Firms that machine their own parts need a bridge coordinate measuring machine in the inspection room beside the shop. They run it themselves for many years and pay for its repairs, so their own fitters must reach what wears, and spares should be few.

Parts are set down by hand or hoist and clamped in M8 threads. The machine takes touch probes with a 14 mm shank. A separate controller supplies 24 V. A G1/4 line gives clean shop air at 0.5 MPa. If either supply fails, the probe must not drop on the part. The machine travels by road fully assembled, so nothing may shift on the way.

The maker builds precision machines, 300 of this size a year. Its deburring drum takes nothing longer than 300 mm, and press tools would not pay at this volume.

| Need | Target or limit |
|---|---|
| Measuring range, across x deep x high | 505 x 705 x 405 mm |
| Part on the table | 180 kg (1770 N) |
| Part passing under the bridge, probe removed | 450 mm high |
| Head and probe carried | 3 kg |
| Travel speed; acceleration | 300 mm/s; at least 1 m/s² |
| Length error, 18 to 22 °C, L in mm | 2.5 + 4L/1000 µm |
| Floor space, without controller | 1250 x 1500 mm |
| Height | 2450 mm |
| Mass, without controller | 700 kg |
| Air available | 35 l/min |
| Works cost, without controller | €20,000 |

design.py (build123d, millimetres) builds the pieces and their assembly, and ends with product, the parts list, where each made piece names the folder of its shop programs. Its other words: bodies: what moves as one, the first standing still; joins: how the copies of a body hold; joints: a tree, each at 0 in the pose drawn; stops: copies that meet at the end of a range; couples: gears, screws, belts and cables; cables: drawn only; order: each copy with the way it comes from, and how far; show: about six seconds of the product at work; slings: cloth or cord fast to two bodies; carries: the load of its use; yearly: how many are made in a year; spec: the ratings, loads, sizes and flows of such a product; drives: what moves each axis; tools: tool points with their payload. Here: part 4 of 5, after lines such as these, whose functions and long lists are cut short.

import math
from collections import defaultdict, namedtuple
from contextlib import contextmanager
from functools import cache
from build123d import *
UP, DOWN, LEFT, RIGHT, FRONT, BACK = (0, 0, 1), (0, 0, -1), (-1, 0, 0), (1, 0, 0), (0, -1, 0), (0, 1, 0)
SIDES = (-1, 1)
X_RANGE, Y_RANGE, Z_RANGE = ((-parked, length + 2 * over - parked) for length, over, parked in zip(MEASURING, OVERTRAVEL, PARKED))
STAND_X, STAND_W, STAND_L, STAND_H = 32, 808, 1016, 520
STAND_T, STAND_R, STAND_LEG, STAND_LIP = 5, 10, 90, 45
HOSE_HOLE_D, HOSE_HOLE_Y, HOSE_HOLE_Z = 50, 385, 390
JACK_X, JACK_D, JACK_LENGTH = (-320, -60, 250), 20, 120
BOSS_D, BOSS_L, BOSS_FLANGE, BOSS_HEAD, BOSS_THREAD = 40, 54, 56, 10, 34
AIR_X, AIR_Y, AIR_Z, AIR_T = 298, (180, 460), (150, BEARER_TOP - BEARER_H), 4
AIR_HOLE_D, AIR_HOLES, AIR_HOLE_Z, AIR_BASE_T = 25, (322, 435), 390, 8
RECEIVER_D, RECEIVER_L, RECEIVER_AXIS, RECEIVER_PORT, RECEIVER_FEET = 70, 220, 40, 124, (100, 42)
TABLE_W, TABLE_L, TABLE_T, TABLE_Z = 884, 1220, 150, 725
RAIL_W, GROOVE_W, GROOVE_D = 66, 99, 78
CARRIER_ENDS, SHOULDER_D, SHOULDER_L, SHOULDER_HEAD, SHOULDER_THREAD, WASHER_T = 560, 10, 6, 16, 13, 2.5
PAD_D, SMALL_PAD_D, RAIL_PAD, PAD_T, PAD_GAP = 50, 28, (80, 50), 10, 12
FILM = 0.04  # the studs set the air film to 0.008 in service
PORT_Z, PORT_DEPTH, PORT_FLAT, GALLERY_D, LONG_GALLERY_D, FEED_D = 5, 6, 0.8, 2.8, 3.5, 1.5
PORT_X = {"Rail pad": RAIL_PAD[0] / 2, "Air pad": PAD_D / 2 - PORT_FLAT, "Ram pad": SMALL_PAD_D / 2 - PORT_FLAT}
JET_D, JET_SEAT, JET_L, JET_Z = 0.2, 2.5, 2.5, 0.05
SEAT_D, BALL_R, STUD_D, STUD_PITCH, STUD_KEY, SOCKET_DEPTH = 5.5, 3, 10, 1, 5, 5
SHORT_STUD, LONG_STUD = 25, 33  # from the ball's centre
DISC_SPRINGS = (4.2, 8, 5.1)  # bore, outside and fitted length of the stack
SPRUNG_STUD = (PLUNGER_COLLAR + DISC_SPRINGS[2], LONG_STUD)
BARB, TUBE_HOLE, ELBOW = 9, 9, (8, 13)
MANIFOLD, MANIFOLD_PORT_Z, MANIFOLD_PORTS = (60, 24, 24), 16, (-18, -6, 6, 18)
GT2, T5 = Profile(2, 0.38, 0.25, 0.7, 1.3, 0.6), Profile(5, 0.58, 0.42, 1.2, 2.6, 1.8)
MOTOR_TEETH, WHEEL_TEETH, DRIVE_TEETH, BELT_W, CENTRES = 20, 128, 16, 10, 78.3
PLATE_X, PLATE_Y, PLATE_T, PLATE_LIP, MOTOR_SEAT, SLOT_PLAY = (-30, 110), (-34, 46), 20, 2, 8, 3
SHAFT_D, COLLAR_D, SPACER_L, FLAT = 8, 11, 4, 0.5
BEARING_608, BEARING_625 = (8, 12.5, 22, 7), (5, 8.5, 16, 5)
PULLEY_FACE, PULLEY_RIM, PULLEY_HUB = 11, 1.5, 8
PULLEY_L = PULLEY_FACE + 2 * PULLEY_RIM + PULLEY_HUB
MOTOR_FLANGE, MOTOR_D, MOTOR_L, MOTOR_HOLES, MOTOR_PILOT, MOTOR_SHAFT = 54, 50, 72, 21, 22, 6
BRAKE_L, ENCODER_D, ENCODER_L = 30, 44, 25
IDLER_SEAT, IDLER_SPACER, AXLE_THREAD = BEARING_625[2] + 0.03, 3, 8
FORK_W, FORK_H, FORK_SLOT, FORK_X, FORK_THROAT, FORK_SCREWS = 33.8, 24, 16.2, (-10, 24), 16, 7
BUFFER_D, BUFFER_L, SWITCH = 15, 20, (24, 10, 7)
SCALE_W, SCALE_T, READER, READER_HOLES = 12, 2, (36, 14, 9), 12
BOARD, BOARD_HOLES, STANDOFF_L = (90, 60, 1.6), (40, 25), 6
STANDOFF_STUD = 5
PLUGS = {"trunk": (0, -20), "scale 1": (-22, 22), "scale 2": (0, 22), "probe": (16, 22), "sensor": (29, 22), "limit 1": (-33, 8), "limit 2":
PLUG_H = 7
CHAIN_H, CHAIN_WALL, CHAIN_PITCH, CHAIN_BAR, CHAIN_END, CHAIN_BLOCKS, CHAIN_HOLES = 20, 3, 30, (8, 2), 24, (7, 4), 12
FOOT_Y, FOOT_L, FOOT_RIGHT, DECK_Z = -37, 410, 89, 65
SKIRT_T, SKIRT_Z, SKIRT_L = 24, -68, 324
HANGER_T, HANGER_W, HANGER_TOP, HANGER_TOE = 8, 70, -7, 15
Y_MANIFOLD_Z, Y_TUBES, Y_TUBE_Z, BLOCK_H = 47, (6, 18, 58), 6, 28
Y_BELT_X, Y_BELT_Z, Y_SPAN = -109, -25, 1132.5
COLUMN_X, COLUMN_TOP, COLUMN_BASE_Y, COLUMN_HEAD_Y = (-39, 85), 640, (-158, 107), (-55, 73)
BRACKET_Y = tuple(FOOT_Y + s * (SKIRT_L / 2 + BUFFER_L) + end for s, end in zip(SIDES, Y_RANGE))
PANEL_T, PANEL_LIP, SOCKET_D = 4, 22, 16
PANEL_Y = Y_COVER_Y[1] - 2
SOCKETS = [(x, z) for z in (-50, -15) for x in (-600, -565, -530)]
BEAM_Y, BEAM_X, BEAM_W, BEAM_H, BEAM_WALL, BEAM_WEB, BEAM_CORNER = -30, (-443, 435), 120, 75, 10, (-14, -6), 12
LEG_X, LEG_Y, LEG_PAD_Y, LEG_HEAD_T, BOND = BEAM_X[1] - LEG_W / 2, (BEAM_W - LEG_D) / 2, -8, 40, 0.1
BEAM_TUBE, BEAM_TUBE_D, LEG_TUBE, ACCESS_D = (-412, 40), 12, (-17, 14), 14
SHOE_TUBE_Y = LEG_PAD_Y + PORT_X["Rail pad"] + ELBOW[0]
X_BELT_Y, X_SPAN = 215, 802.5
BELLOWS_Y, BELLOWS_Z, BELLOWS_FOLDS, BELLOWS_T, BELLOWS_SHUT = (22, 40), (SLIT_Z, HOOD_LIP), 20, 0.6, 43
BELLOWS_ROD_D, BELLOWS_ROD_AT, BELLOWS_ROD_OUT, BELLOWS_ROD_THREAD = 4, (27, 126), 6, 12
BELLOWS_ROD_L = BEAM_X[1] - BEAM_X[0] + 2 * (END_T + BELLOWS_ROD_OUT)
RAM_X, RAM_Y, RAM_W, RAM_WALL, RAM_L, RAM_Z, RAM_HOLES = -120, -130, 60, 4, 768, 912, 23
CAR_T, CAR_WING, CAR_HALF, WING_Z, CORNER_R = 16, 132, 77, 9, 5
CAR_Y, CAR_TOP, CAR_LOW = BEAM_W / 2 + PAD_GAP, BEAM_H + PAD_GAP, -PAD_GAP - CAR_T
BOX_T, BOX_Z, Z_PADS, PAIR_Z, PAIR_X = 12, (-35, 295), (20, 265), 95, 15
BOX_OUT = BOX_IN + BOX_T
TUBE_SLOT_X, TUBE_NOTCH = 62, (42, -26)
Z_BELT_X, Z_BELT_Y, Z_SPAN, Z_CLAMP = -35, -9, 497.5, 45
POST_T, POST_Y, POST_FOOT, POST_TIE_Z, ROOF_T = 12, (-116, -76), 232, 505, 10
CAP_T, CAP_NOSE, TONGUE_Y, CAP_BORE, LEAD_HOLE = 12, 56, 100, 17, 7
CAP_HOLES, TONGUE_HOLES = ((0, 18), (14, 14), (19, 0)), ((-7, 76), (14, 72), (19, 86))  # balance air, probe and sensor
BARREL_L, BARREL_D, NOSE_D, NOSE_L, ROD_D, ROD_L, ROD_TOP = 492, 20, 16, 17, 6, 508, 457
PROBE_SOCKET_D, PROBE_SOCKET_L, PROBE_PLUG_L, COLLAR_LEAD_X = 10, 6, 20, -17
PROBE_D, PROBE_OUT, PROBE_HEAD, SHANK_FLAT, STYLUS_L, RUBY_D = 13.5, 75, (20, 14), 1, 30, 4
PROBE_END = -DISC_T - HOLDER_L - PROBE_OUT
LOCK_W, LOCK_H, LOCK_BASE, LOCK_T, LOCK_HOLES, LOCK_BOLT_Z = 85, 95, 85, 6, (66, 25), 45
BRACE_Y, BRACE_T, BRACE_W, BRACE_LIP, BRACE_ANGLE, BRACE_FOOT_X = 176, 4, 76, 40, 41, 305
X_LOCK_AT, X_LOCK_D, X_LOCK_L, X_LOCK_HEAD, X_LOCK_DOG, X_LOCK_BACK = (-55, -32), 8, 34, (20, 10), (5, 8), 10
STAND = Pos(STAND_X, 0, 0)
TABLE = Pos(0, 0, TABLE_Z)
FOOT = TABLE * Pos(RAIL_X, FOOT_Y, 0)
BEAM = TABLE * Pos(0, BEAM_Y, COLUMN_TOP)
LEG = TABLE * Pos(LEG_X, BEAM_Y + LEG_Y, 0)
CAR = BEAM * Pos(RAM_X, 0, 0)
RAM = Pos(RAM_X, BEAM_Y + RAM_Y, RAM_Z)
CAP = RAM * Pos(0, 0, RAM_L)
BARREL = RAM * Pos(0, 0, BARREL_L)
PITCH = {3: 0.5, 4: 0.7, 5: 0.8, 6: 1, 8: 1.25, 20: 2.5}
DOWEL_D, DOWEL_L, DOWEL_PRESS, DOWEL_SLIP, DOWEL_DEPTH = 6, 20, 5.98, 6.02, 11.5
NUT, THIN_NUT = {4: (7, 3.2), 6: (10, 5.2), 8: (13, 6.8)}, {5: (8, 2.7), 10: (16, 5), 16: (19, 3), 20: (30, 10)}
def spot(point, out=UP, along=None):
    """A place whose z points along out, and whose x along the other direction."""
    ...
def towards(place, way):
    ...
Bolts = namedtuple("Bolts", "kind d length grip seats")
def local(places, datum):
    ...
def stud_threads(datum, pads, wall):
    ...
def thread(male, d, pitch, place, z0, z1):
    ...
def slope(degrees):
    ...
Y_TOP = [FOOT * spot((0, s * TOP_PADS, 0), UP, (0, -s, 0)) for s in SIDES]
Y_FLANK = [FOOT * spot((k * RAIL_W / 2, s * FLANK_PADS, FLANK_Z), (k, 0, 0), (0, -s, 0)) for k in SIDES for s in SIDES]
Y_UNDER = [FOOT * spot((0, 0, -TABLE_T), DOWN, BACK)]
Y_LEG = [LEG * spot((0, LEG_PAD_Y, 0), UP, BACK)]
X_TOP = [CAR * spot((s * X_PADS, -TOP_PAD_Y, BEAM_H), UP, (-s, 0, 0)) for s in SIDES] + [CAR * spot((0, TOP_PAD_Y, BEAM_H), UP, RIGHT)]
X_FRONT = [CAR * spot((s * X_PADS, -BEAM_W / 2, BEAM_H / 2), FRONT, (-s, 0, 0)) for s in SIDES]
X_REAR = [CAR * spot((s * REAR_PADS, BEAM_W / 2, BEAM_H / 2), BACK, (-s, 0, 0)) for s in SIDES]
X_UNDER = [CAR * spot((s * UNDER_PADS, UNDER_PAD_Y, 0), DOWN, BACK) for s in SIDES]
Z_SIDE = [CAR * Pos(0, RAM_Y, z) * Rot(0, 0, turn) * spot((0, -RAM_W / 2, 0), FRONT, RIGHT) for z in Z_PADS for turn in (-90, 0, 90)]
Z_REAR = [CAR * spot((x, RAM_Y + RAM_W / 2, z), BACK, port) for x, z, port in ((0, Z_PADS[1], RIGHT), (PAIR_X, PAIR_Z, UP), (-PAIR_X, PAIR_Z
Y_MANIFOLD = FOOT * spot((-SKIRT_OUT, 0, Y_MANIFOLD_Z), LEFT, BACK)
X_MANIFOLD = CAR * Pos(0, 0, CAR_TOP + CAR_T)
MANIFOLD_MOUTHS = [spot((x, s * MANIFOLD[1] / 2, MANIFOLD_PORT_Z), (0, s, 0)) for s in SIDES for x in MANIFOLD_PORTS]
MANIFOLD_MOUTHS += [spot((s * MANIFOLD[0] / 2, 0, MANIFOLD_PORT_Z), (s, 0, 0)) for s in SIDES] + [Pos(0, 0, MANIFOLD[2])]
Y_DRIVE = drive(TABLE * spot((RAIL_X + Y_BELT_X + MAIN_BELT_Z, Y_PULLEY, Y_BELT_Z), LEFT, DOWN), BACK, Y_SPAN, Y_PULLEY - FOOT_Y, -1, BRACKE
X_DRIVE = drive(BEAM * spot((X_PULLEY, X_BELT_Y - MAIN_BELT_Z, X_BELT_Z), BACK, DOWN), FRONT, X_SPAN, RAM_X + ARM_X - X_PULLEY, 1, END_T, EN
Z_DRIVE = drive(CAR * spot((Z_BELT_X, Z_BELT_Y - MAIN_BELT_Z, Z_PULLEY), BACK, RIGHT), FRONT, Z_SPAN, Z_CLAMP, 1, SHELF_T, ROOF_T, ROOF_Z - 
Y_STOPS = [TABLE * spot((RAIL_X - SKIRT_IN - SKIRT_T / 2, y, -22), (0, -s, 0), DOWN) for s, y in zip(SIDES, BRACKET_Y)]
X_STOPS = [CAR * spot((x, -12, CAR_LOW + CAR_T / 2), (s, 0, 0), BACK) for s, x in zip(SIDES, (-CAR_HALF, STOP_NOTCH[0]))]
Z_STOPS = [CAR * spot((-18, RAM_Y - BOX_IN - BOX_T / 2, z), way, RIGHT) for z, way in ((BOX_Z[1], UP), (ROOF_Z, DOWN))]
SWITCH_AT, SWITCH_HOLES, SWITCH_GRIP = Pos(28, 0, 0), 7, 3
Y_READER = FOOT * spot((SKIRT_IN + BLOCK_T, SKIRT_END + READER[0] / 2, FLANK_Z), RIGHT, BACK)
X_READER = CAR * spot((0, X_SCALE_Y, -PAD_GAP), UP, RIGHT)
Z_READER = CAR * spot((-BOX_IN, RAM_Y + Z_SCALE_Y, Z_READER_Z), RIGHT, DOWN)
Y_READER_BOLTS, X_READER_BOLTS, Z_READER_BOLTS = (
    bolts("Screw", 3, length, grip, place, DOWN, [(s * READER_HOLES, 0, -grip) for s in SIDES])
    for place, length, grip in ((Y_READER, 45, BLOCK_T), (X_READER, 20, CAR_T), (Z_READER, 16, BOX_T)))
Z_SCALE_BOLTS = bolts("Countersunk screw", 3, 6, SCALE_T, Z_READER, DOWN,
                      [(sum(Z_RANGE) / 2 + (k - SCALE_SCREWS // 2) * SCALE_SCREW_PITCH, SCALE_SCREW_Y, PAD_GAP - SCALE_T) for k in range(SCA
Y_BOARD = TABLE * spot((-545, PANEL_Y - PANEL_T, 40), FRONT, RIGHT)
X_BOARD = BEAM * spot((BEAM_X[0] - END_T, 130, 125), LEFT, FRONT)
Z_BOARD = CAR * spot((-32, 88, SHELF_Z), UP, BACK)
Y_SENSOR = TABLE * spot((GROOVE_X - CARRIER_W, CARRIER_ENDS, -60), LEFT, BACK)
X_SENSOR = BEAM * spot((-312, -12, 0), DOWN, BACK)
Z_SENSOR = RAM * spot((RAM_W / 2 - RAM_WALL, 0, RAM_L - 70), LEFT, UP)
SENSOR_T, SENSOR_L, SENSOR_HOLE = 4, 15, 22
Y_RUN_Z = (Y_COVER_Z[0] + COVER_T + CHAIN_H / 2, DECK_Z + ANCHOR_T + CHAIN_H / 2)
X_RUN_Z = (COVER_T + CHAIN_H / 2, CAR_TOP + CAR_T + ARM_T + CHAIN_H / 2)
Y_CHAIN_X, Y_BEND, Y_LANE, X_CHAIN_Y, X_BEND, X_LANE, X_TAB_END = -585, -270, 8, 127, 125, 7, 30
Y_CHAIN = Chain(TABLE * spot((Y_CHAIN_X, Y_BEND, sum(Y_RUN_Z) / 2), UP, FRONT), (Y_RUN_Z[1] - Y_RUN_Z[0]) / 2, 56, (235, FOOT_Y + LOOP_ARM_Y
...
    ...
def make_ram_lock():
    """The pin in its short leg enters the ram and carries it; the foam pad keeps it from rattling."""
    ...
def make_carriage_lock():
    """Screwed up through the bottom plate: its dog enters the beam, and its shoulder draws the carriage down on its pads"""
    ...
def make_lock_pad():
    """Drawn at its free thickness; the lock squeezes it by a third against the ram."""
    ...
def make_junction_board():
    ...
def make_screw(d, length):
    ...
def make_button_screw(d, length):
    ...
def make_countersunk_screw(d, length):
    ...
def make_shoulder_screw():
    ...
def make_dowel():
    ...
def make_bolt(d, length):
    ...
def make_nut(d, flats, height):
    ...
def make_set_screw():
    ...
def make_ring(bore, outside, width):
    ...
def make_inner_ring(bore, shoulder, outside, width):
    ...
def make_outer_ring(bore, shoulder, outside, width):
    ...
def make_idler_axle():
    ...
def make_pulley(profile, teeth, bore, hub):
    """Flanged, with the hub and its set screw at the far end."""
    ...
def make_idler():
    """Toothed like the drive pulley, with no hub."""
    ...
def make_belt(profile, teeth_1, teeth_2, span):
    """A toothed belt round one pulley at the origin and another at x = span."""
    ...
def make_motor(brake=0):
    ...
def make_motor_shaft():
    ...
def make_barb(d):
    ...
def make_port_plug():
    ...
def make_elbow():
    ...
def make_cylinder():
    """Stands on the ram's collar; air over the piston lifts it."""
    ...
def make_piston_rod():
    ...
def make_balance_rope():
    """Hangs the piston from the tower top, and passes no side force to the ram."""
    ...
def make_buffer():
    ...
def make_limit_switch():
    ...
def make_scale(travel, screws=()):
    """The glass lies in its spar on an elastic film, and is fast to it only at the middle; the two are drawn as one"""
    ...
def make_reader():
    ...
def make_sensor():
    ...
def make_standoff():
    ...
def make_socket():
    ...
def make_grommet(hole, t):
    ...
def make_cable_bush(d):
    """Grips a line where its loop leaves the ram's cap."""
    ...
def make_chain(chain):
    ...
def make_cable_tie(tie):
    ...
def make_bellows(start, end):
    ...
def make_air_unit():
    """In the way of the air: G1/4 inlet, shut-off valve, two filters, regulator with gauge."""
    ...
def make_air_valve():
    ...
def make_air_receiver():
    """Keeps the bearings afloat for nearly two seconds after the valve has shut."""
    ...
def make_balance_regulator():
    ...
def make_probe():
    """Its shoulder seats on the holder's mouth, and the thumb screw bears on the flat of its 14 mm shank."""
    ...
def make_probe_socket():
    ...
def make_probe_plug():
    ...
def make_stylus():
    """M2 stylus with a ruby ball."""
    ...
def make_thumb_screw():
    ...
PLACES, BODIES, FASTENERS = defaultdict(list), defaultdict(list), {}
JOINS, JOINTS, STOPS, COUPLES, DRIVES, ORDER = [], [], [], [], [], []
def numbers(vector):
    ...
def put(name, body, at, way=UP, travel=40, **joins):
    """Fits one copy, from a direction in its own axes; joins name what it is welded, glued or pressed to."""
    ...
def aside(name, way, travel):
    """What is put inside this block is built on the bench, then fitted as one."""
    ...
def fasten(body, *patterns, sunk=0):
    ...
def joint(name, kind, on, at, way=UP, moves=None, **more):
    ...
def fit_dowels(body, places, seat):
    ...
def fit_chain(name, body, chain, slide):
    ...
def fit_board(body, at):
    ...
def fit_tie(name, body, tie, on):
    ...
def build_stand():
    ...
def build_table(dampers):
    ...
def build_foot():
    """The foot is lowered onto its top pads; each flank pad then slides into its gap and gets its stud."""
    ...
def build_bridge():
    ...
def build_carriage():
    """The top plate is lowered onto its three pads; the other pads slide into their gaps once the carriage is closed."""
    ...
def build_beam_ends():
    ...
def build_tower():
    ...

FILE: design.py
def build_covers():
    fit_tie("Y tray tie", "frame", Y_TRAY_TIE, put("Y tray", "frame", TABLE, LEFT, 100))
    fasten("frame", *TRAY_BOLTS)
    fit_chain("Y chain", "frame", Y_CHAIN, "bridge")
    for at in PILLARS:
        put("Panel pillar", "frame", at, UP, 20)
    fasten("frame", PILLAR_BOLTS[0])
    with aside("socket panel", BACK, 60):
        put("Socket panel", "frame", TABLE)
        for k, (x, z) in enumerate(SOCKETS):
            put("Motor socket" if k < 3 else "Signal socket", "frame", at := TABLE * spot((x, PANEL_Y, z), BACK), UP, 20)
            put("Socket nut", "frame", at * Pos(0, 0, -PANEL_T - THIN_NUT[SOCKET_D][1]), DOWN, 15)
        fit_board("frame", Y_BOARD)
    fasten("frame", PILLAR_BOLTS[1])
    put("Drive guard", "frame", TABLE, BACK, 170)
    put("Y cover", "frame", TABLE, (-1, 0, 1), 60)
    fasten("frame", DRIVE_GUARD_BOLTS, PANEL_TOP_BOLTS, PANEL_SIDE_BOLTS, *Y_COVER_BOLTS)
    with aside("column cover", LEFT, 170):
        cover = put("Column cover", "bridge", FOOT)
        for seat in SHROUD_BOLTS.seats:
            put("Cover boss", "bridge", seat * Pos(0, 0, -SHROUD_BOLTS.grip), UP, 100, glue=[cover])
    fasten("bridge", SHROUD_BOLTS, sunk=COLUMN_X[1])
    put("Belt guard", "bridge", BEAM, DOWN, 30)
    fasten("bridge", *BELT_GUARD_BOLTS)
    put("Beam cover", "bridge", BEAM, RIGHT, 800)
    put("Left housing", "bridge", BEAM, LEFT, 230)
    put("Right housing", "bridge", BEAM, RIGHT, 110)
    fasten("bridge", *HOOD_BOLTS)
    put("Z cover", "carriage", CAR, FRONT, 250)
    put("Z back cover", "carriage", CAR, BACK, 170)
    fasten("carriage", shell_bolts(FRONT_CLIPS + BACK_CLIPS))


def lock(name, on, at, away, holding, first=()):
    """A transport lock's bolts, and the joints by which they and the lock come off; holding pairs each pattern with the body it screws into."""
    freed = {}
    for b, body in holding:
        for seat in b.seats:
            fasten(bolt := f"{name} bolt {len(freed) + 1}", b._replace(seats=[seat]))
            freed[bolt] = 360 * math.ceil((b.length + 1) / PITCH[b.d])
            joint(bolt, "screw", body, seat, pitch=PITCH[b.d], range=[0, freed[bolt]], comes_out=True)
    travel = round(Vector(away).length)
    joint(name, "slide", on, Pos(at.position), Vector(away).normalized(), range=[0, travel], loose=True, after={**dict(first), **freed})
    return {**dict(first), **freed, name: travel}


def build_locks():
    put("Lock angle", "brace", BRACE_FOOT, BACK, 100)
    put("Brace", "brace", BRACE, BACK, 200)
    for at, grip in ((lock_side_bolt(BRACE_FOOT).seats[0], LOCK_T + BRACE_T), (BRACE * spot((BRACE_PIN[0], 0, BRACE_PIN[1]), FRONT), BRACE_T)):
        fasten("brace", Bolts("Bolt", 8, 20, grip, [at]))
        put("Brace nut", "brace", at * spot((0, 0, -grip), DOWN), UP, 20)
    off = lock("brace", "frame", BRACE_FOOT, (10, 440, 0), [(lock_base_bolts(BRACE_FOOT), "frame"), (BRACE_BOLT, "bridge")])
    for name, at, away in zip(("rear lock", "front lock"), FOOT_LOCKS[::-1], ((230, 400, 0), (120, 720, 0))):
        put("Lock angle", name, at, RIGHT, 20)
        off = lock(name, "frame", at, away, [(lock_base_bolts(at), "frame"), (lock_side_bolt(at), "bridge")], off)
    put("Leg lock", "leg lock", LEG_LOCK, RIGHT, 20)
    off = lock("leg lock", "frame", LEG_LOCK, (-280, 530, 0), [(LEG_LOCK_BOLT, "frame"), (LEG_SIDE_BOLT, "bridge")], off)
    for k, at in enumerate(STONE_TIES, 1):
        put("Lock angle", name := f"stone tie {k}", at, UP, 100)
        off = lock(name, "frame", at, towards(at, (0, 0, 200)), [(stand_bolts(at), "frame"), (lock_side_bolt(at), "frame")], off)
    put("Carriage lock", "carriage lock", seat := X_LOCK * Rot(180, 0, 0), UP, X_LOCK_L + 5)
    off["carriage lock"] = 360 * X_LOCK_BACK / PITCH[X_LOCK_D]  # in use it is only backed off, and stays in its thread
    joint("carriage lock", "screw", "carriage", seat, pitch=PITCH[X_LOCK_D], range=[0, 360 * math.ceil((1 - CAR_LOW) / PITCH[X_LOCK_D])], comes_out=True)
    with aside("ram lock", RIGHT, 100):
        jaw = put("Ram lock", "ram lock", RAM_LOCK)
        fit_dowels("ram lock", RAM_LOCK_PIN, jaw)
        put("Lock pad", "ram lock", RAM_LOCK, UP, 20, glue=[jaw])
    return lock("ram lock", "carriage", RAM_LOCK, (200, 0, 0), [(RAM_LOCK_BOLTS, "carriage")], off)


build_table(build_stand())
build_foot()
build_bridge()
build_carriage()
build_beam_ends()
build_tower()
build_covers()
UNLOCKED = build_locks()
joint("Y", "slide", "frame", FOOT, BACK, "bridge", range=Y_RANGE, after=UNLOCKED)
joint("X", "slide", "bridge", CAR * Pos(0, 0, BEAM_H / 2), RIGHT, "carriage", range=X_RANGE, after=UNLOCKED)
joint("Z", "slide", "carriage", CAR * Pos(0, RAM_Y, sum(Z_PADS) / 2), UP, "ram", range=Z_RANGE, after=UNLOCKED)
STRIKERS = {"Y": (Y_RANGE, "Foot-1", "Foot-1"), "X": (X_RANGE, "Column-1", "Leg-1"), "Z": (Z_RANGE, "Ram cap-1", "Ram cap-1")}
for n, (axis, (ends, *strikers)) in enumerate(STRIKERS.items()):
    STOPS += [{"joint": axis, "at": ends[k], "between": [strikers[k], f"Buffer-{2 * n + k + 1}"]} for k in (0, 1)]


# ======== Cables and air lines

CABLES = []
LEAD, POWER, AIR = "#55585c rubber", "black rubber", "#d8dde0 plastic"
LOOP = 1000  # a corner that is rounded as far as its legs allow


def run(body, datum, *corners):
    """Corners of a cable's way on one body; a fourth number is a corner's radius."""
    return [(body, (datum * Pos(c[:3])).position, *c[3:]) for c in corners]


def cable(d, finish, corners):
    """Rounds the corners to four diameters, or as far as their legs allow."""
    legs = [b[1] - a[1] for a, b in zip(corners, corners[1:])]
    ways = [leg.normalized() for leg in legs]
    turns = [0, *(slope(a.get_angle(b) / 2) for a, b in zip(ways, ways[1:])), 0]
    wanted = [turn * (c[2] if len(c) > 2 else 4 * d) for turn, c in zip(turns, corners)]
    room = [min(1, leg.length / (a + b + 1e-9)) for leg, a, b in zip(legs, wanted, wanted[1:])]
    through = [(corners[0][0], corners[0][1], ways[0])]
    for k, (body, corner, *_) in enumerate(corners[1:-1], 1):
        cut = wanted[k] * min(room[k - 1], room[k])
        through += [(body, corner - ways[k - 1] * cut, ways[k - 1]), (body, corner + ways[k] * cut, ways[k])]
    through.append((corners[-1][0], corners[-1][1], ways[-1]))
    through = through[:1] + [b for a, b in zip(through, through[1:]) if (b[1] - a[1]).length > 0.5]
    CABLES.append({"d": d, "finish": finish, "through": [[body, numbers(at), numbers(way)] for body, at, way in through]})


def into(body, at, lead):
    """The last stretch, straight down onto a plug, port or lead's root."""
    return run(body, at, (0, 0, lead), (0, 0, 0))


def plug(board, name):
    return board * Pos(*PLUGS[name], STANDOFF_L + BOARD[2] + PLUG_H)


def port(manifold, k):
    return manifold * MANIFOLD_MOUTHS[k] * Pos(0, 0, BARB)


def pad_port(name, pad, side=1):
    return pad * Pos(0, 0, FILM) * pad_ports(name, [side])[0] * Pos(0, 0, BARB)


def out_of(body, at, lead):
    return into(body, at, lead)[::-1]


def from_socket(k, lead=40):
    return out_of("frame", TABLE * spot((SOCKETS[k][0], PANEL_Y - 12, SOCKETS[k][1]), FRONT), lead)


def switch_lead(stop):
    return stop * SWITCH_AT * spot((SWITCH[0] / 2, 0, SWITCH[2] / 2), RIGHT)


def sensor_lead(at):
    return at * spot((SENSOR_L, 0, SENSOR_T / 2), RIGHT)


def motor_lead(d, way, brake=0):
    return d.unit * spot(Vector(CENTRES, 0, MOTOR_SEAT + MOTOR_L + brake + ENCODER_L / 2) + Vector(way) * ENCODER_D / 2, way)


def lane_x(lane):
    return Y_CHAIN_X + (lane - 2.5) * Y_LANE


def y_loop(lane):
    """Along the Y tray, and through the chain onto the loop arm."""
    x, tip, (low, high) = lane_x(lane), Y_BEND - Y_CHAIN.r, Y_RUN_Z
    return run("frame", TABLE, (x, -45, low), (x, tip, low, LOOP)) + run("bridge", TABLE, (x, tip, high, LOOP), (x, 30, high))


def from_tray(socket, lane):
    """From a socket over the Y drive, and down into the tray."""
    x, z = lane_x(lane), SOCKETS[socket][1]
    return from_socket(socket) + run("frame", TABLE, (x, BRACKET_Y[1] - 5, z), (x, BRACKET_Y[1] - 70, Y_RUN_Z[0])) + y_loop(lane)


def up_column(lane, x, y):
    """From the loop arm up the duct behind the column."""
    across, high = 116 - 8 * lane, Y_RUN_Z[1]
    return run("bridge", TABLE, (lane_x(lane), across, high), (x, across, high), (x, y, 450))


def x_loop(x, lane, turn):
    """Along the X tray, through the chain, and left over the X arm."""
    y, tip, (low, high) = X_CHAIN_Y + (lane - 2) * X_LANE, X_BEND + X_CHAIN.r, X_RUN_Z
    return run("bridge", BEAM, (x, y, low), (50, y, low), (tip, y, low, LOOP)) + run("carriage", BEAM, (tip, y, high, LOOP), (RAM_X - 14, y, high)) + run("carriage", CAR, (turn, y, high))


def z_loop(k):
    """Up a tower post, down in a hanging loop to the cap's tongue, and over the cap into the ram."""
    (x, y), s, top, low, over = TONGUE_HOLES[k], 1 if k else -1, POST_TIE_Z + 40, BOX_Z[1] - 10, CAP_T + 16
    tied, loose = [(s * (BOX_OUT - 2), lane) for lane in (sum(POST_Y) / 2 - 6 * (k - 1), RAM_Y + y)]
    return (run("carriage", CAR, (s * (BOX_OUT + 12), -67, 345), (s * (BOX_OUT - 6), -67, 375), (*tied, 430), (*tied, POST_TIE_Z), (*tied, top, LOOP), (*loose, top, LOOP), (*loose, low, LOOP))
            + run("ram", CAR, (x, RAM_Y + y, low, LOOP)) + run("ram", CAP, (x, y, -2), (x, y, over), (*CAP_HOLES[k], over), (*CAP_HOLES[k], -10)))


def lay_motor_cables():
    cable(6, POWER, from_socket(1, 25) + into("frame", motor_lead(Y_DRIVE, LEFT), 35))
    cable(6, POWER, from_tray(0, 0) + up_column(0, -434, 93) + run("bridge", BEAM, (-434, 123, 4), (-428, 215, 4)) + into("bridge", motor_lead(X_DRIVE, Vector(1, 1, 0).normalized()), 20))
    cable(6, POWER, from_tray(2, 4) + up_column(4, -420, 85) + x_loop(-420, 1, -70)
          + run("carriage", CAR, (-70, 0, X_RUN_Z[1]), (-70, 0, 300), (-60, 40, 330)) + into("carriage", motor_lead(Z_DRIVE, FRONT, BRAKE_L), 70))


def lay_signal_cables():
    rear, board = BRACKET_Y[1], Z_BOARD
    cable(6, POWER, from_socket(5, 55) + into("frame", plug(Y_BOARD, "trunk"), 50))
    cable(6, POWER, from_tray(3, 1) + up_column(1, -434, 85) + run("bridge", BEAM, (-434, 115, 56), (-500, 115, 56)) + into("bridge", plug(X_BOARD, "trunk"), 30))
    cable(6, POWER, from_tray(4, 3) + up_column(3, -420, 93) + x_loop(-420, 2, -79)
          + run("carriage", CAR, (-79, 0, X_RUN_Z[1]), (-79, 0, 275)) + into("carriage", plug(board, "trunk"), 72))
    cable(3, LEAD, out_of("frame", switch_lead(Y_STOPS[0]), 25) + run("frame", TABLE, (-553, -520, -60), (-553, -440, -130), (-553, rear - 70, -130), (-553, rear - 12, 20))
          + into("frame", plug(Y_BOARD, "limit 1"), 60))
    cable(3, LEAD, out_of("frame", switch_lead(Y_STOPS[1]), 25) + run("frame", TABLE, (-556, rear - 32, -60), (-556, rear - 2, 10)) + into("frame", plug(Y_BOARD, "limit 2"), 60))
    cable(2.5, LEAD, out_of("frame", sensor_lead(Y_SENSOR), 45) + run("frame", TABLE, (-430, 620, -146), (-540, rear + 14, -146), (-540, rear + 14, 40)) + into("frame", plug(Y_BOARD, "sensor"), 55))
    cable(3, LEAD, out_of("bridge", Y_READER * spot((READER[0] / 2, 0, READER[2] / 2), RIGHT), 14) + run("bridge", FOOT, (80, 219, 30), (60, 212, 80), (-25, 160, 85))
          + run("bridge", TABLE, (-444, 123, 200), (-444, 77, 400), (-434, 77, 550)) + run("bridge", BEAM, (-434, 107, 50), (-505, 107, 50)) + into("bridge", plug(X_BOARD, "scale 1"), 38))
    cable(2.5, LEAD, out_of("bridge", sensor_lead(X_SENSOR), SENSOR_HOLE - SENSOR_L + 1.5) + run("bridge", X_SENSOR, (SENSOR_HOLE + 1.5, 0, -36))
          + run("bridge", BEAM, (BEAM_TUBE[0], 10, 36), (BEAM_TUBE[0], 102, 36), (-440, 102, 42), (-492, 102, 42)) + into("bridge", plug(X_BOARD, "sensor"), 22))
    over = [run("carriage", CAR, (x, 97, -20), (x, 97, 113), (x - 10, 35, 113), (x - 10, 10, 113), (x - 10, 10, 200), (x - 10, 30, 200), (x - 10, 40, 225)) for x in (-26, -31, -36)]
    cable(3, LEAD, out_of("carriage", X_READER * spot((READER[0] / 2, 0, READER[2] / 2), RIGHT), 48) + run("carriage", CAR, (66, 97, -7.5), (-26, 97, -7.5))
          + over[0][1:] + into("carriage", plug(board, "scale 1"), 25))
    cable(3, LEAD, out_of("carriage", switch_lead(X_STOPS[1]), 69) + over[1] + into("carriage", plug(board, "limit 2"), 25))
    cable(3, LEAD, out_of("carriage", switch_lead(X_STOPS[0]), 20) + run("carriage", CAR, (-86, 68, -20), (-86, 97, -20)) + over[2] + into("carriage", plug(board, "limit 3"), 25))
    cable(3, LEAD, out_of("carriage", Z_READER * Rot(180, 0, 0), 30) + run("carriage", CAR, (-76, -80, 215), (-76, -60, 290), (-70, 20, 290)) + into("carriage", plug(board, "scale 2"), 88))
    cable(3, LEAD, out_of("carriage", switch_lead(Z_STOPS[0]), 52) + run("carriage", CAR, (74, -20, 304)) + into("carriage", plug(board, "limit 1"), 102))
    cable(3, LEAD, out_of("carriage", switch_lead(Z_STOPS[1]), 52) + run("carriage", CAR, (72, -110, 700), (72, -96, 340), (72, -55, 315), (70, -20, 315)) + into("carriage", plug(board, "limit 4"), 112))
    cable(3, LEAD, out_of("carriage", plug(board, "sensor"), 118) + run("carriage", CAR, (66, 0, 322)) + z_loop(2) + into("ram", sensor_lead(Z_SENSOR), 15))
    cable(3, LEAD, out_of("carriage", plug(board, "probe"), 125) + run("carriage", CAR, (66, 20, 330)) + z_loop(1)
          + run("ram", RAM, (*CAP_HOLES[1], 400), (0, 19, 300), (-14, 14, 200), (COLLAR_LEAD_X - 1, 0, 100)) + into("ram", PROBE_SOCKET * spot((0, 0, -PROBE_SOCKET_L), DOWN), 10))
    cable(3, LEAD, out_of("ram", PROBE_SOCKET * spot((PROBE_SOCKET_D, 0, PROBE_PLUG_L - 4), RIGHT), 60)
          + run("ram", HOLDER, (-PROBE_HEAD[0] / 2, 0, PROBE_END + PROBE_OUT - PROBE_HEAD[1] / 2)))


def under_table(y, z):
    """Across the stand and through its left side."""
    return run("frame", STAND, *[(x - STAND_W / 2, HOSE_HOLE_Y + (y - HOSE_HOLE_Y) / 6, z) for x in (80, -40)])


def behind_panel(y, z):
    return run("frame", STAND, (AIR_X - 60, y, z))


def up_to_tray(lane):
    return run("frame", TABLE, *[(lane_x(lane), BRACKET_Y[1] + 18, z) for z in (-290, Y_RUN_Z[0])]) + y_loop(lane)

def lay_supply():
    (first, second), z = AIR_HOLES, AIR_HOLE_Z
    inlet, outlet = (RECEIVER * spot((s * RECEIVER_PORT, 0, RECEIVER_AXIS), (s, 0, 0)) for s in SIDES)
    cable(6, AIR, out_of("frame", AIR_UNIT * spot((-86, 0, 30), LEFT), 60) + into("frame", AIR_VALVE * spot((-40, 0, 22), LEFT), 35))
    cable(4, AIR, out_of("frame", AIR_UNIT * spot((-20, 20, 30), BACK), 30) + run("frame", STAND, (AIR_X + 50, 332, 350)) + into("frame", AIR_BALANCE * spot((-28, 0, 22), LEFT), 18))
    cable(6, AIR, out_of("frame", AIR_VALVE * spot((40, 0, 22), RIGHT), first - 295) + behind_panel(first, z) + run("frame", RECEIVER, (-RECEIVER_PORT - 30, -120, RECEIVER_AXIS)) + into("frame", inlet, 30))
    cable(6, AIR, out_of("frame", outlet, 30) + run("frame", RECEIVER, (RECEIVER_PORT + 30, -120, RECEIVER_AXIS + 30)) + under_table(first, z) + up_to_tray(5)
          + run("bridge", TABLE, (lane_x(5), 70, Y_RUN_Z[1]), (-494, 70, 92)) + into("bridge", port(Y_MANIFOLD, 3), 24))
    cable(4, AIR, out_of("frame", AIR_BALANCE * spot((28, 0, 22), RIGHT), second - 408) + behind_panel(second, z) + under_table(second, z) + up_to_tray(2)
          + up_column(2, -420, 100) + x_loop(-420, 3, -87) + run("carriage", CAR, (-87, -20, X_RUN_Z[1]), (-66, -67, 125)) + z_loop(0) + run("ram", BARREL, (*CAP_HOLES[0], ELBOW[1] - 6)))
    for name, at, x, y, dz in (("probe", AIR_VALVE * spot((-16, -55, 22), FRONT), -545, first, -7), ("limit 3", AIR_VALVE * spot((16, -50, 22), FRONT), -553, first, 7),
                               ("limit 4", AIR_BALANCE * spot((0, -53, 22), FRONT), -549, second, -7)):
        cable(3, LEAD, out_of("frame", at, 20) + run("frame", STAND, (AIR_X + 52, y, 325 + dz), (AIR_X + 52, y, z + dz)) + behind_panel(y, z + dz) + under_table(y, z + dz)
              + run("frame", TABLE, (x, BRACKET_Y[1] + 16, -280), (x, BRACKET_Y[1] + 16, 30)) + into("frame", plug(Y_BOARD, name), 52))


def lay_bridge_tubes():
    for k, s in enumerate(SIDES):
        cable(4, AIR, out_of("bridge", port(Y_MANIFOLD, 8 + k), Y_TUBES[2] - 39) + run("bridge", FOOT, (-85, s * Y_TUBES[2], Y_TUBE_Z), (0, s * Y_TUBES[2], Y_TUBE_Z))
              + into("bridge", pad_port("Rail pad", Y_TOP[k]), 30))
        for side, pad, y in ((-1, Y_FLANK[k], Y_TUBES[1]), (1, Y_FLANK[2 + k], Y_TUBES[0])):
            x = side * (RAIL_W / 2 + PORT_Z)
            cable(4, AIR, out_of("bridge", port(Y_MANIFOLD, 4 + MANIFOLD_PORTS.index(s * y)), 20) + run("bridge", FOOT, (x, s * y, Y_TUBE_Z, 12.5), (x, s * 40, -8))
                  + into("bridge", pad_port("Rail pad", pad), 22))
    under = -TABLE_T - PORT_Z
    cable(4, AIR, out_of("bridge", port(Y_MANIFOLD, 10), 18) + run("bridge", FOOT, (-120, 45, 35), (-93, 45, 5), (-93, 45, under), (-50, 75, under)) + into("bridge", pad_port("Rail pad", Y_UNDER[0]), 26))
    cable(4, AIR, riser(0, BEAM_TUBE[0], 84) + run("bridge", BEAM, (BEAM_TUBE[0], 114, -500), (BEAM_TUBE[0], 85, -100), (BEAM_TUBE[0], 85, BEAM_TUBE[1]), (BEAM_TUBE[0], LEG_Y + LEG_TUBE[1], BEAM_TUBE[1]))
          + run("bridge", LEG, (*LEG_TUBE, COLUMN_TOP + BEAM_TUBE[1]), (*LEG_TUBE, 500), (0, SHOE_TUBE_Y, 120), (0, SHOE_TUBE_Y, FILM + PORT_Z + ELBOW[1])))


def riser(k, x, y):
    """From the foot's manifold to the duct behind the column."""
    return out_of("bridge", port(Y_MANIFOLD, k), 24) + run("bridge", TABLE, (-456 - 7 * k, FOOT_Y + MANIFOLD_PORTS[k] + 35, 92), (-456 - 7 * k, y, 92), (x, y, 92))


def lay_carriage_tubes():
    cable(6, AIR, riser(2, -420, 77) + x_loop(-420, 0, -61) + into("carriage", port(X_MANIFOLD, 8), 22))
    for k, s in enumerate(SIDES):
        outer, inner = 3 * k, 1 + k
        cable(4, AIR, out_of("carriage", port(X_MANIFOLD, outer), 20) + run("carriage", CAR, (s * 34, -65, 105)) + into("carriage", pad_port("Air pad", X_FRONT[k]), 37))
        cable(4, AIR, out_of("carriage", port(X_MANIFOLD, inner), 28) + run("carriage", CAR, (s * 6, -49, 81)) + into("carriage", pad_port("Air pad", X_TOP[k]), 20))
        cable(4, AIR, out_of("carriage", port(X_MANIFOLD, 4 + outer), 44) + into("carriage", pad_port("Air pad", X_REAR[k]), 15))
        cable(4, AIR, out_of("carriage", port(X_MANIFOLD, 4 + inner), 47) + run("carriage", CAR, (s * 6, 68, 40)) + into("carriage", pad_port("Air pad", X_UNDER[k]), 25))
    cable(4, AIR, out_of("carriage", port(X_MANIFOLD, 9), TUBE_SLOT_X - 39) + into("carriage", pad_port("Air pad", X_TOP[2]), TUBE_SLOT_X - 33))
    left_low, front_low, right_low, left, front, right = Z_SIDE
    corner = RAM_W / 2 + FILM + PORT_Z - PORT_X["Ram pad"] - BARB
    cable(4, AIR, riser(1, -408, 112) + run("bridge", TABLE, (-408, 112, 250), (-420, 106, 450)) + x_loop(-420, 4, -93)
          + run("carriage", CAR, (-93, -26, X_RUN_Z[1]), (-58, -68, 113), (-58, -68, 285), (-38, -67, 312), (-36, RAM_Y + 35, 312)) + into("carriage", pad_port("Ram pad", Z_REAR[0], -1), 14))
    for a, out, b, back in ((Z_REAR[0], 1, right, 1), (right, -1, front, 1), (front, -1, left, 1), (left_low, 1, front_low, -1), (front_low, 1, right_low, -1)):
        cable(4, AIR, out_of("carriage", pad_port("Ram pad", a, out), corner) + run("carriage", pad_port("Ram pad", b, back), (0, 0, 0)))
    for a, out, b, back, lead in ((left, -1, left_low, -1, 14), (right_low, 1, Z_REAR[1], -1, 13), (Z_REAR[1], 1, Z_REAR[2], 1, 16)):
        cable(4, AIR, out_of("carriage", pad_port("Ram pad", a, out), lead) + into("carriage", pad_port("Ram pad", b, back), lead))


lay_motor_cables()
lay_signal_cables()
lay_supply()
lay_bridge_tubes()
lay_carriage_tubes()


def placed(name, piece):
    return [at * piece for at in PLACES[name]]


if __name__ == "__main__":
    assembly = Compound(children=[
        *placed("Stand end", make_stand_end()),  # Stand end
        *placed("Sole", make_sole()),  # Sole
        *placed("Tie bar", make_tie_bar()),  # Tie bar
        *placed("Left side", make_left_side()),  # Left side
        *placed("Right side", make_right_side()),  # Right side
        *placed("Bearer", make_bearer()),  # Bearer
        *placed("Jack boss", make_jack_boss()),  # Jack boss
        *placed("Air panel", make_air_panel()),  # Air panel
        *placed("Small grommet", make_grommet(AIR_HOLE_D, AIR_T)),  # Small grommet
        *placed("Air unit", make_air_unit()),  # Air unit
        *placed("Air valve", make_air_valve()),  # Air valve
        *placed("Balance regulator", make_balance_regulator()),  # Balance regulator
        *placed("Air receiver", make_air_receiver()),  # Air receiver
        *placed("Large grommet", make_grommet(HOSE_HOLE_D, STAND_T)),  # Large grommet
        *placed("Jack nut", make_nut(JACK_D, *THIN_NUT[JACK_D])),  # Jack nut
        *placed("Support cup", make_support_cup()),  # Support cup
        *placed("Damper", make_damper()),  # Damper
        *placed("Table", make_table()),  # Table
        *placed("Table insert", make_table_insert()),  # Table insert
        *placed("Rail pad", make_rail_pad()),  # Rail pad
        *placed("Air pad", make_air_pad()),  # Air pad
        *placed("Jet", make_ring(JET_D, JET_SEAT - 0.04, JET_L)),  # Jet
        *placed("Barb", make_barb(3)),  # Barb
        *placed("Foot", make_foot()),  # Foot
        *placed("Dowel", make_dowel()),  # Dowel
        *placed("Hanger", make_hanger()),  # Hanger
        *placed("Column", make_column()),  # Column
        *placed("Sill block", make_sill_block()),  # Sill block
        *placed("Sill", make_sill()),  # Sill
        *placed("Y anchor", make_y_anchor()),  # Y anchor
        *placed("Loop arm", make_loop_arm()),  # Loop arm
        *placed("Y arm tie", make_cable_tie(Y_ARM_TIE)),  # Y arm tie
        *placed("Manifold", make_manifold()),  # Manifold
        *placed("Feed barb", make_barb(4.5)),  # Feed barb
        *placed("Long stud", make_long_stud()),  # Long stud
        *placed("Sprung stud", make_sprung_stud()),  # Sprung stud
        *placed("Plunger", make_plunger()),  # Plunger
        *placed("Disc springs", make_ring(*DISC_SPRINGS)),  # Disc springs
        *placed("Stud nut", make_nut(STUD_D, *THIN_NUT[STUD_D])),  # Stud nut
        *placed("Reader block", make_reader_block()),  # Reader block
        *placed("Reader", make_reader()),  # Reader
        *placed("Leg shoe", make_leg_shoe()),  # Leg shoe
        *placed("Leg", make_leg()),  # Leg
        *placed("Leg head", make_leg_head()),  # Leg head
        *placed("Beam", make_beam()),  # Beam
        *placed("X scale", make_scale(X_RANGE)),  # X scale
        *placed("Scale carrier", make_scale_carrier()),  # Scale carrier
        *placed("Y scale", make_scale(Y_RANGE)),  # Y scale
        *placed("Carrier plug", make_carrier_plug()),  # Carrier plug
        *placed("Rubber washer", make_ring(SHOULDER_D + 0.2, SHOULDER_HEAD, WASHER_T)),  # Rubber washer
        *placed("Shoulder screw", make_shoulder_screw()),  # Shoulder screw
        *placed("Front bracket", make_front_bracket()),  # Front bracket
        *placed("Buffer", make_buffer()),  # Buffer
        *placed("Limit switch", make_limit_switch()),  # Limit switch
        *placed("Rear bracket", make_rear_bracket()),  # Rear bracket
        *placed("Temperature sensor", make_sensor()),  # Temperature sensor
        *placed("Drive plate", make_drive_plate()),  # Drive plate
        *placed("Shaft bearing outer ring", make_outer_ring(*BEARING_608)),  # Shaft bearing outer ring
        *placed("Shaft bearing inner ring", make_inner_ring(*BEARING_608)),  # Shaft bearing inner ring
        *placed("Shaft spacer", make_shaft_spacer()),  # Shaft spacer
        *placed("Drive shaft", make_drive_shaft()),  # Drive shaft
        *placed("Motor", make_motor()),  # Motor
        *placed("Motor shaft", make_motor_shaft()),  # Motor shaft
        *placed("Large pulley", make_pulley(GT2, WHEEL_TEETH, SHAFT_D, 24)),  # Large pulley
        *placed("Set screw", make_set_screw()),  # Set screw
        *placed("Motor pulley", make_pulley(GT2, MOTOR_TEETH, MOTOR_SHAFT, 16)),  # Motor pulley
        *placed("Drive pulley", make_pulley(T5, DRIVE_TEETH, SHAFT_D, 18)),  # Drive pulley
        *placed("Motor belt", make_belt(GT2, WHEEL_TEETH, MOTOR_TEETH, CENTRES)),  # Motor belt
        *placed("Idler", make_idler()),  # Idler
        *placed("Idler bearing outer ring", make_outer_ring(*BEARING_625)),  # Idler bearing outer ring
        *placed("Idler bearing inner ring", make_inner_ring(*BEARING_625)),  # Idler bearing inner ring
        *placed("Idler spacer", make_ring(5.2, 8, IDLER_SPACER)),  # Idler spacer
        *placed("Idler fork", make_idler_fork()),  # Idler fork
        *placed("Idler axle", make_idler_axle()),  # Idler axle
        *placed("Tension nut", make_nut(5, *THIN_NUT[5])),  # Tension nut
        *placed("Y belt", make_belt(T5, DRIVE_TEETH, DRIVE_TEETH, Y_SPAN)),  # Y belt
        *placed("Belt clamp", make_belt_clamp()),  # Belt clamp
        *placed("Top plate", make_top_plate()),  # Top plate
        *placed("X arm", make_x_arm()),  # X arm
        *placed("X arm tie", make_cable_tie(X_ARM_TIE)),  # X arm tie
        *placed("Rear plate", make_rear_plate()),  # Rear plate
        *placed("Bottom plate", make_bottom_plate()),  # Bottom plate
        *placed("Ram", make_ram()),  # Ram
        *placed("Z scale", make_scale(Z_RANGE, local(Z_SCALE_BOLTS.seats, Z_READER))),  # Z scale
        *placed("Cylinder", make_cylinder()),  # Cylinder
        *placed("Piston rod", make_piston_rod()),  # Piston rod
        *placed("Balance rope", make_balance_rope()),  # Balance rope
        *placed("Elbow", make_elbow()),  # Elbow
        *placed("Ram cap", make_ram_cap()),  # Ram cap
        *placed("Cable bush", make_cable_bush(3)),  # Cable bush
        *placed("Tube bush", make_cable_bush(4)),  # Tube bush
        *placed("Ram collar", make_ram_collar()),  # Ram collar
        *placed("Probe socket", make_probe_socket()),  # Probe socket
        *placed("Probe plug", make_probe_plug()),  # Probe plug
        *placed("Probe holder", make_probe_holder()),  # Probe holder
        *placed("Ram pad", make_ram_pad()),  # Ram pad
        *placed("Port plug", make_port_plug()),  # Port plug
        *placed("Main plate", make_main_plate()),  # Main plate
        *placed("Guide box", make_guide_box()),  # Guide box
        *placed("Short stud", make_short_stud()),  # Short stud
        *placed("Left end plate", make_left_end_plate()),  # Left end plate
        *placed("Right end plate", make_right_end_plate()),  # Right end plate
        *placed("X tray", make_x_tray()),  # X tray
        *placed("X tray tie", make_cable_tie(X_TRAY_TIE)),  # X tray tie
        *placed("Tray nut", make_nut(4, *NUT[4])),  # Tray nut
        *placed("X chain", make_chain(X_CHAIN)),  # X chain
        *placed("X belt", make_belt(T5, DRIVE_TEETH, DRIVE_TEETH, X_SPAN)),  # X belt
        *placed("Cover rail", make_cover_rail()),  # Cover rail
        *placed("Standoff", make_standoff()),  # Standoff
        *placed("Junction board", make_junction_board()),  # Junction board
        *placed("Bellows", make_bellows(BEAM_X[0] - RAM_X, -CAR_WING)),  # Bellows
        *placed("Right bellows", make_bellows(BEAM_X[1] - BELLOWS_SHUT, BEAM_X[1])),  # Right bellows
        *placed("Bellows rod", make_bellows_rod()),  # Bellows rod
        *placed("Bellows nut", make_nut(BELLOWS_ROD_D, *NUT[BELLOWS_ROD_D])),  # Bellows nut
        *placed("Motor shelf", make_motor_shelf()),  # Motor shelf
        *placed("Cover clip", make_cover_clip()),  # Cover clip
        *placed("Brake motor", make_motor(BRAKE_L)),  # Brake motor
        *placed("Brake motor shaft", make_motor_shaft()),  # Brake motor shaft
        *placed("Z anchor", make_z_anchor()),  # Z anchor
        *placed("Tower post", make_tower_post()),  # Tower post
        *placed("Post tie", make_cable_tie(POST_TIES[0])),  # Post tie
        *placed("Tower top", make_tower_top()),  # Tower top
        *placed("Rod nut", make_nut(ROD_D, *NUT[ROD_D])),  # Rod nut
        *placed("Z belt", make_belt(T5, DRIVE_TEETH, DRIVE_TEETH, Z_SPAN)),  # Z belt
        *placed("Y tray", make_y_tray()),  # Y tray
        *placed("Y tray tie", make_cable_tie(Y_TRAY_TIE)),  # Y tray tie
        *placed("Y chain", make_chain(Y_CHAIN)),  # Y chain
        *placed("Panel pillar", make_panel_pillar()),  # Panel pillar
        *placed("Socket panel", make_socket_panel()),  # Socket panel
        *placed("Motor socket", make_socket()),  # Motor socket
        *placed("Socket nut", make_nut(SOCKET_D, *THIN_NUT[SOCKET_D])),  # Socket nut
        *placed("Signal socket", make_socket()),  # Signal socket
        *placed("Drive guard", make_drive_guard()),  # Drive guard
        *placed("Y cover", make_y_cover()),  # Y cover
        *placed("Column cover", make_column_cover()),  # Column cover
        *placed("Cover boss", make_cover_boss()),  # Cover boss
        *placed("Belt guard", make_belt_guard()),  # Belt guard
        *placed("Beam cover", make_beam_cover()),  # Beam cover
        *placed("Left housing", make_left_housing()),  # Left housing
        *placed("Right housing", make_right_housing()),  # Right housing
        *placed("Z cover", make_z_cover()),  # Z cover
        *placed("Z back cover", make_z_back_cover()),  # Z back cover
        *placed("Probe", make_probe()),  # Probe
        *placed("Stylus", make_stylus()),  # Stylus
        *placed("Thumb screw", make_thumb_screw()),  # Thumb screw
        *placed("Lock angle", make_lock_angle()),  # Lock angle
        *placed("Brace", make_brace()),  # Brace
        *placed("Brace nut", make_nut(8, *NUT[8])),  # Brace nut
        *placed("Leg lock", make_leg_lock()),  # Leg lock
        *placed("Carriage lock", make_carriage_lock()),  # Carriage lock
        *placed("Ram lock", make_ram_lock()),  # Ram lock
        *placed("Lock pad", make_lock_pad()),  # Lock pad
        *placed("Bolt M4x30", make_bolt(4, 30)),  # Bolt M4x30
        *placed("Bolt M8x20", make_bolt(8, 20)),  # Bolt M8x20
        *placed("Bolt M20x120", make_bolt(20, 120)),  # Bolt M20x120
        *placed("Button screw M4x8", make_button_screw(4, 8)),  # Button screw M4x8
        *placed("Button screw M4x12", make_button_screw(4, 12)),  # Button screw M4x12
        *placed("Countersunk screw M3x6", make_countersunk_screw(3, 6)),  # Countersunk screw M3x6
        *placed("Screw M3x6", make_screw(3, 6)),  # Screw M3x6
        *placed("Screw M3x8", make_screw(3, 8)),  # Screw M3x8
        *placed("Screw M3x10", make_screw(3, 10)),  # Screw M3x10
        *placed("Screw M3x16", make_screw(3, 16)),  # Screw M3x16
        *placed("Screw M3x20", make_screw(3, 20)),  # Screw M3x20
        *placed("Screw M3x30", make_screw(3, 30)),  # Screw M3x30
        *placed("Screw M3x45", make_screw(3, 45)),  # Screw M3x45
        *placed("Screw M4x8", make_screw(4, 8)),  # Screw M4x8
        *placed("Screw M4x10", make_screw(4, 10)),  # Screw M4x10
        *placed("Screw M4x12", make_screw(4, 12)),  # Screw M4x12
        *placed("Screw M4x16", make_screw(4, 16)),  # Screw M4x16
        *placed("Screw M4x20", make_screw(4, 20)),  # Screw M4x20
        *placed("Screw M4x45", make_screw(4, 45)),  # Screw M4x45
        *placed("Screw M5x12", make_screw(5, 12)),  # Screw M5x12
        *placed("Screw M5x16", make_screw(5, 16)),  # Screw M5x16
        *placed("Screw M5x20", make_screw(5, 20)),  # Screw M5x20
        *placed("Screw M5x25", make_screw(5, 25)),  # Screw M5x25
        *placed("Screw M5x50", make_screw(5, 50)),  # Screw M5x50
        *placed("Screw M6x16", make_screw(6, 16)),  # Screw M6x16
        *placed("Screw M6x20", make_screw(6, 20)),  # Screw M6x20
        *placed("Screw M6x25", make_screw(6, 25)),  # Screw M6x25
        *placed("Screw M6x30", make_screw(6, 30)),  # Screw M6x30
        *placed("Screw M8x20", make_screw(8, 20)),  # Screw M8x20
        *placed("Screw M8x25", make_screw(8, 25)),  # Screw M8x25
        *placed("Screw M8x60", make_screw(8, 60)),  # Screw M8x60
    ])

S235, DC01, C45, FREE_STEEL, STAINLESS = "mild steel S235", "steel DC01", "steel C45", "free-cutting steel 11SMnPb30", "stainless steel 303"
AL, EXTRUSION, AL_SHEET, AL_CAST = "aluminium 6061-T6", "aluminium 6063-T6", "aluminium 5052-H32", "aluminium A356"
CREAM, WHITE, BLACK, OXIDE_RED, RED = "#e2decb paint", "#e6e6e0 paint", "#1b1b1d paint", "#8a3526 paint", "#c8202a paint"
MADE = {
    (S235, CREAM): ["Stand end", "Left side", "Right side", "Sole", "Tie bar", "Bearer", "Jack boss", "Air panel", "Socket panel"],
    (S235, "zinc steel"): ["Front bracket", "Rear bracket", "Hanger", "Y anchor", "Z anchor", "Loop arm", "Cover clip"],
    (S235, OXIDE_RED): ["Lock angle", "Leg lock", "Brace"],
    (DC01, CREAM): ["Y cover", "Y tray", "Drive guard", "Beam cover", "Left housing", "Right housing", "X tray"],
    (FREE_STEEL, "zinc steel"): ["Support cup"],
    (FREE_STEEL, "steel"): ["Shaft spacer"],
    (STAINLESS, "stainless steel"): ["Table insert", "Drive shaft"],
    ("stainless steel 304", "stainless steel"): ["Bellows rod"],
    (C45, "blackened steel"): ["Short stud", "Long stud", "Sprung stud", "Plunger"],
    (C45, RED): ["Carriage lock"],
    (AL_CAST, WHITE): ["Foot"],
    (AL, WHITE): ["Sill block"],
    (AL_CAST, "aluminium"): ["Column"],
    (EXTRUSION, CREAM): ["Leg"],
    (EXTRUSION, BLACK): ["Scale carrier"],
    (EXTRUSION, "aluminium"): ["Beam", "Ram", "Guide box", "Cover rail", "Tower post", "Panel pillar"],
    ("aluminium 7075-T6", "aluminium"): ["Rail pad", "Air pad", "Ram pad"],
    (AL, "aluminium"): ["Manifold", "Reader block", "Leg shoe", "Drive plate", "Idler fork", "Belt clamp",
                        "Main plate", "Top plate", "Rear plate", "Bottom plate", "Tower top", "Ram cap"],
    (AL, CREAM): ["Leg head", "Left end plate", "Right end plate"],
    (AL, BLACK): ["Sill", "Ram collar", "Probe holder"],
    (AL, RED): ["Ram lock"],
    (AL_SHEET, "aluminium"): ["Motor shelf", "X arm", "Belt guard"],
    ("ABS", "#e2decb plastic"): ["Column cover", "Cover boss", "Z cover", "Z back cover"],
    ("rubber NBR", "black rubber"): ["Damper"],
    ("foam", "black rubber"): ["Lock pad"],
    ("FR4", "green plastic"): ["Junction board"],
}
PIECES = {name: {"folder": name.lower().replace(" ", "_"), "material": material, "finish": finish} for (material, finish), names in MADE.items() for name in names}
THREADS = {
    "Short stud": [thread(True, STUD_D, STUD_PITCH, Pos(), 2.5, SHORT_STUD)],
    "Long stud": [thread(True, STUD_D, STUD_PITCH, Pos(), 2.5, LONG_STUD)],
    "Sprung stud": [thread(True, STUD_D, STUD_PITCH, Pos(), *SPRUNG_STUD)],
    "Carriage lock": [thread(True, X_LOCK_D, PITCH[X_LOCK_D], Pos(), 0, X_LOCK_L - 3)],
    "Bellows rod": [thread(True, BELLOWS_ROD_D, PITCH[BELLOWS_ROD_D], Pos(0, 0, z), 0, BELLOWS_ROD_THREAD) for z in (0, BELLOWS_ROD_L - BELLOWS_ROD_THREAD)],
    "Jack boss": [thread(False, JACK_D, PITCH[JACK_D], Pos(), BOSS_HEAD - BOSS_THREAD, BOSS_HEAD)],
    "Foot": stud_threads(FOOT, Y_TOP + Y_FLANK, SKIRT_T),
    "Hanger": [thread(False, STUD_D, STUD_PITCH, p, PAD_GAP + SKIRT_T - HANGER_T, PAD_GAP + SKIRT_T) for p in local(Y_UNDER, FOOT)],
    "Leg shoe": stud_threads(LEG, Y_LEG, SKIRT_T),
    "Main plate": stud_threads(CAR, X_FRONT + Z_REAR, CAR_T),
    "Top plate": stud_threads(CAR, X_TOP, CAR_T),
    "Rear plate": stud_threads(CAR, X_REAR, CAR_T),
    "Bottom plate": stud_threads(CAR, X_UNDER, CAR_T) + [thread(False, X_LOCK_D, PITCH[X_LOCK_D], Pos(*X_LOCK_AT), CAR_LOW, -PAD_GAP)],
    "Guide box": stud_threads(CAR, Z_SIDE, BOX_T),
}
for name, threads in THREADS.items():
    PIECES[name]["threads"] = threads


def bought(name, finish, grams, *threads, **more):
    return {"bought": name, "finish": finish, "grams": grams, **({"threads": list(threads)} if threads else {}), **more}


def coarse(male, d, z0, z1, at=Pos()):
    return thread(male, d, PITCH[d], at, z0, z1)


def tapped_for(pattern, datum, depth):
    return [coarse(False, pattern.d, -pattern.grip, -pattern.grip - depth, seat) for seat in local(pattern.seats, datum)]


STANDARDS = {"Screw": "ISO4762", "Countersunk screw": "ISO10642", "Button screw": "ISO7380", "Bolt": "ISO4017"}
MOTOR = "DC servo motor 24 V 80 W, 0.25 Nm, with 1000-line encoder and keyed plug"
BRAKE_MOTOR = f"{MOTOR}, and 24 V spring brake 0.5 Nm"
MOTOR_THREADS = [coarse(False, 4, 0, 10, Pos(a * MOTOR_HOLES, b * MOTOR_HOLES, 0)) for a in SIDES for b in SIDES]
CYLINDER = "low-friction air cylinder ISO 6432, bore 16, stroke 440"
HUB_THREAD = spot((0, 0, PULLEY_L - PULLEY_HUB / 2), FRONT)
PIECES |= {name: {"bought": f"{STANDARDS[b.kind]} M{b.d}x{b.length}"} for name, b in FASTENERS.items()}
PIECES |= {
    "Table": bought("granite surface plate 884 x 1220 x 150, DIN 876 grade 00, with guide groove, lapped guide faces and insert holes", "#595b5e paint", 419000, material="granite"),
    "Jack nut": {"bought": "ISO4035 M20"},
    "Stud nut": {"bought": "ISO4035 M10x1"},  # sold with the fine thread as ISO 8675
    "Tension nut": {"bought": "ISO4035 M5"},
    "Tray nut": {"bought": "ISO4032 M4"},
    "Bellows nut": {"bought": "ISO4032 M4"},
    "Dowel": {"bought": f"ISO2338 {DOWEL_D}x{DOWEL_L}"},
    "Disc springs": bought("disc spring stack DIN 2093 A 8 x 4.2 x 0.4, four sets of three, free length 5.6, 535 N at 5.1", "blackened steel", 1.4),
    "Shoulder screw": bought("shoulder screw 10 x 6, M8", "blackened steel", 19, coarse(True, 8, -SHOULDER_THREAD, 0)),
    "Rubber washer": bought("rubber washer 10.2 x 16 x 2.5", "black rubber", 0.4, material="rubber"),
    "Rod nut": {"bought": "ISO4032 M6"},
    "Brace nut": {"bought": "ISO4032 M8"},
    "Set screw": {"bought": "ISO4026 M4x5"},
    "Shaft bearing outer ring": {"bought": "BEARING 608"},
    "Shaft bearing inner ring": {"bought": "BEARING 608"},
    "Idler bearing outer ring": {"bought": "BEARING 625"},
    "Idler bearing inner ring": {"bought": "BEARING 625"},
    "Idler spacer": bought("spacer sleeve 5.2 x 8 x 3", "steel", 0.7),
    "Idler axle": bought("shoulder screw 5 x 25, M4 x 8 with locking patch", "blackened steel", 7, coarse(True, 4, -AXLE_THREAD, 0, Pos(0, 0, -(FORK_W + FORK_SLOT) / 2))),
    "Motor": bought(MOTOR, BLACK, 880, *MOTOR_THREADS),
    "Motor shaft": bought(MOTOR, "steel", 21),
    "Brake motor": bought(BRAKE_MOTOR, BLACK, 1150, *MOTOR_THREADS),
    "Brake motor shaft": bought(BRAKE_MOTOR, "steel", 21),
    "Large pulley": bought("timing pulley GT2, 128 teeth, bore 8", "aluminium", 205, coarse(False, 4, SHAFT_D / 2, 12, HUB_THREAD)),
    "Motor pulley": bought("timing pulley GT2, 20 teeth, bore 6", "aluminium", 8, coarse(False, 4, MOTOR_SHAFT / 2, 8, HUB_THREAD)),
    "Drive pulley": bought("timing pulley T5, 16 teeth, bore 8", "aluminium", 21, coarse(False, 4, SHAFT_D / 2, 9, HUB_THREAD)),
    "Idler": bought("timing idler pulley T5, 16 teeth, flanged, bore 16 for two 625 bearings", "aluminium", 11),
    "Motor belt": bought("timing belt GT2, 320 x 10", "black rubber", 4, material="rubber", flexible=True),

    **{f"{axis} belt": bought(f"endless timing belt T5, {2 * d.span + DRIVE_TEETH * T5.pitch:.0f} x 10, steel cord", "black rubber", round(d.span / 20), material="rubber", flexible=True)
       for axis, d in zip("XYZ", (X_DRIVE, Y_DRIVE, Z_DRIVE))},
    **{f"{axis} scale": bought(f"glass linear scale floating in its spar, fixed at the middle, 20 um pitch, {travel[1] - travel[0]:.0f} reading length", "#23262b plastic",
                               round((travel[1] - travel[0]) / 15), material="glass") for axis, travel in zip("XYZ", (X_RANGE, Y_RANGE, Z_RANGE))},
    **{f"{axis} chain": bought(f"cable chain {chain.width} x {CHAIN_H}, bend radius {10 * round(chain.r / 10)}, with end blocks", "black plastic", round(0.3 * (sum(chain.runs) + math.pi * chain.r)),
                               *tapped_for(chain_bolts(chain)[0], chain.at, CHAIN_BLOCKS[0]), material="PA6", flexible=True) for axis, chain in zip("XY", (X_CHAIN, Y_CHAIN))},
    "Reader": bought("optical scale reader 5 V, 0.1 um, RS-422", BLACK, 12, *[coarse(False, 3, 0, 6, Pos(s * READER_HOLES, 0, 0)) for s in SIDES]),
    "Buffer": bought("rubber buffer 15 x 20 with M4 stud", "black rubber", 7, coarse(True, 4, -10, 0), material="rubber"),
    "Limit switch": bought("flat optical proximity switch 24 V PNP, normally closed, trip distance settable from 10 to 50", "black plastic", 5),
    "Temperature sensor": bought("Pt100 surface sensor", "stainless steel", 4),
    "Standoff": bought("hexagon standoff M3 x 6, male and female", "brass", 1.3, coarse(True, 3, -STANDOFF_STUD, 0), coarse(False, 3, 1, STANDOFF_L)),
    "Motor socket": bought("keyed circular panel socket M16, 4 poles 10 A and 8 poles 2 A", "chrome", 14, thread(True, SOCKET_D, 1, Pos(), -12, 0)),
    "Signal socket": bought("keyed circular panel socket M16, 24 poles 1 A", "chrome", 14, thread(True, SOCKET_D, 1, Pos(), -12, 0)),
    "Socket nut": bought("panel nut M16 x 1", "chrome", 3, thread(False, SOCKET_D, 1, Pos(), 0, THIN_NUT[SOCKET_D][1])),
    "Jet": bought("jewel orifice 0.2 in a brass sleeve 2.5 x 2.5", "brass", 0.1),
    "Barb": bought("barb fitting M5 with seal, for 4 mm tube", "brass", 1.5, coarse(True, 5, -4, 0)),
    "Feed barb": bought("barb fitting M5 with seal, for 6 mm tube", "brass", 2, coarse(True, 5, -4, 0)),
    "Port plug": bought("blanking plug M5 with seal", "brass", 1.5, coarse(True, 5, -4, 0)),
    "Elbow": bought("swivel barb elbow M5 with seal, for 4 mm tube", "brass", 5, coarse(True, 5, -4, 0)),
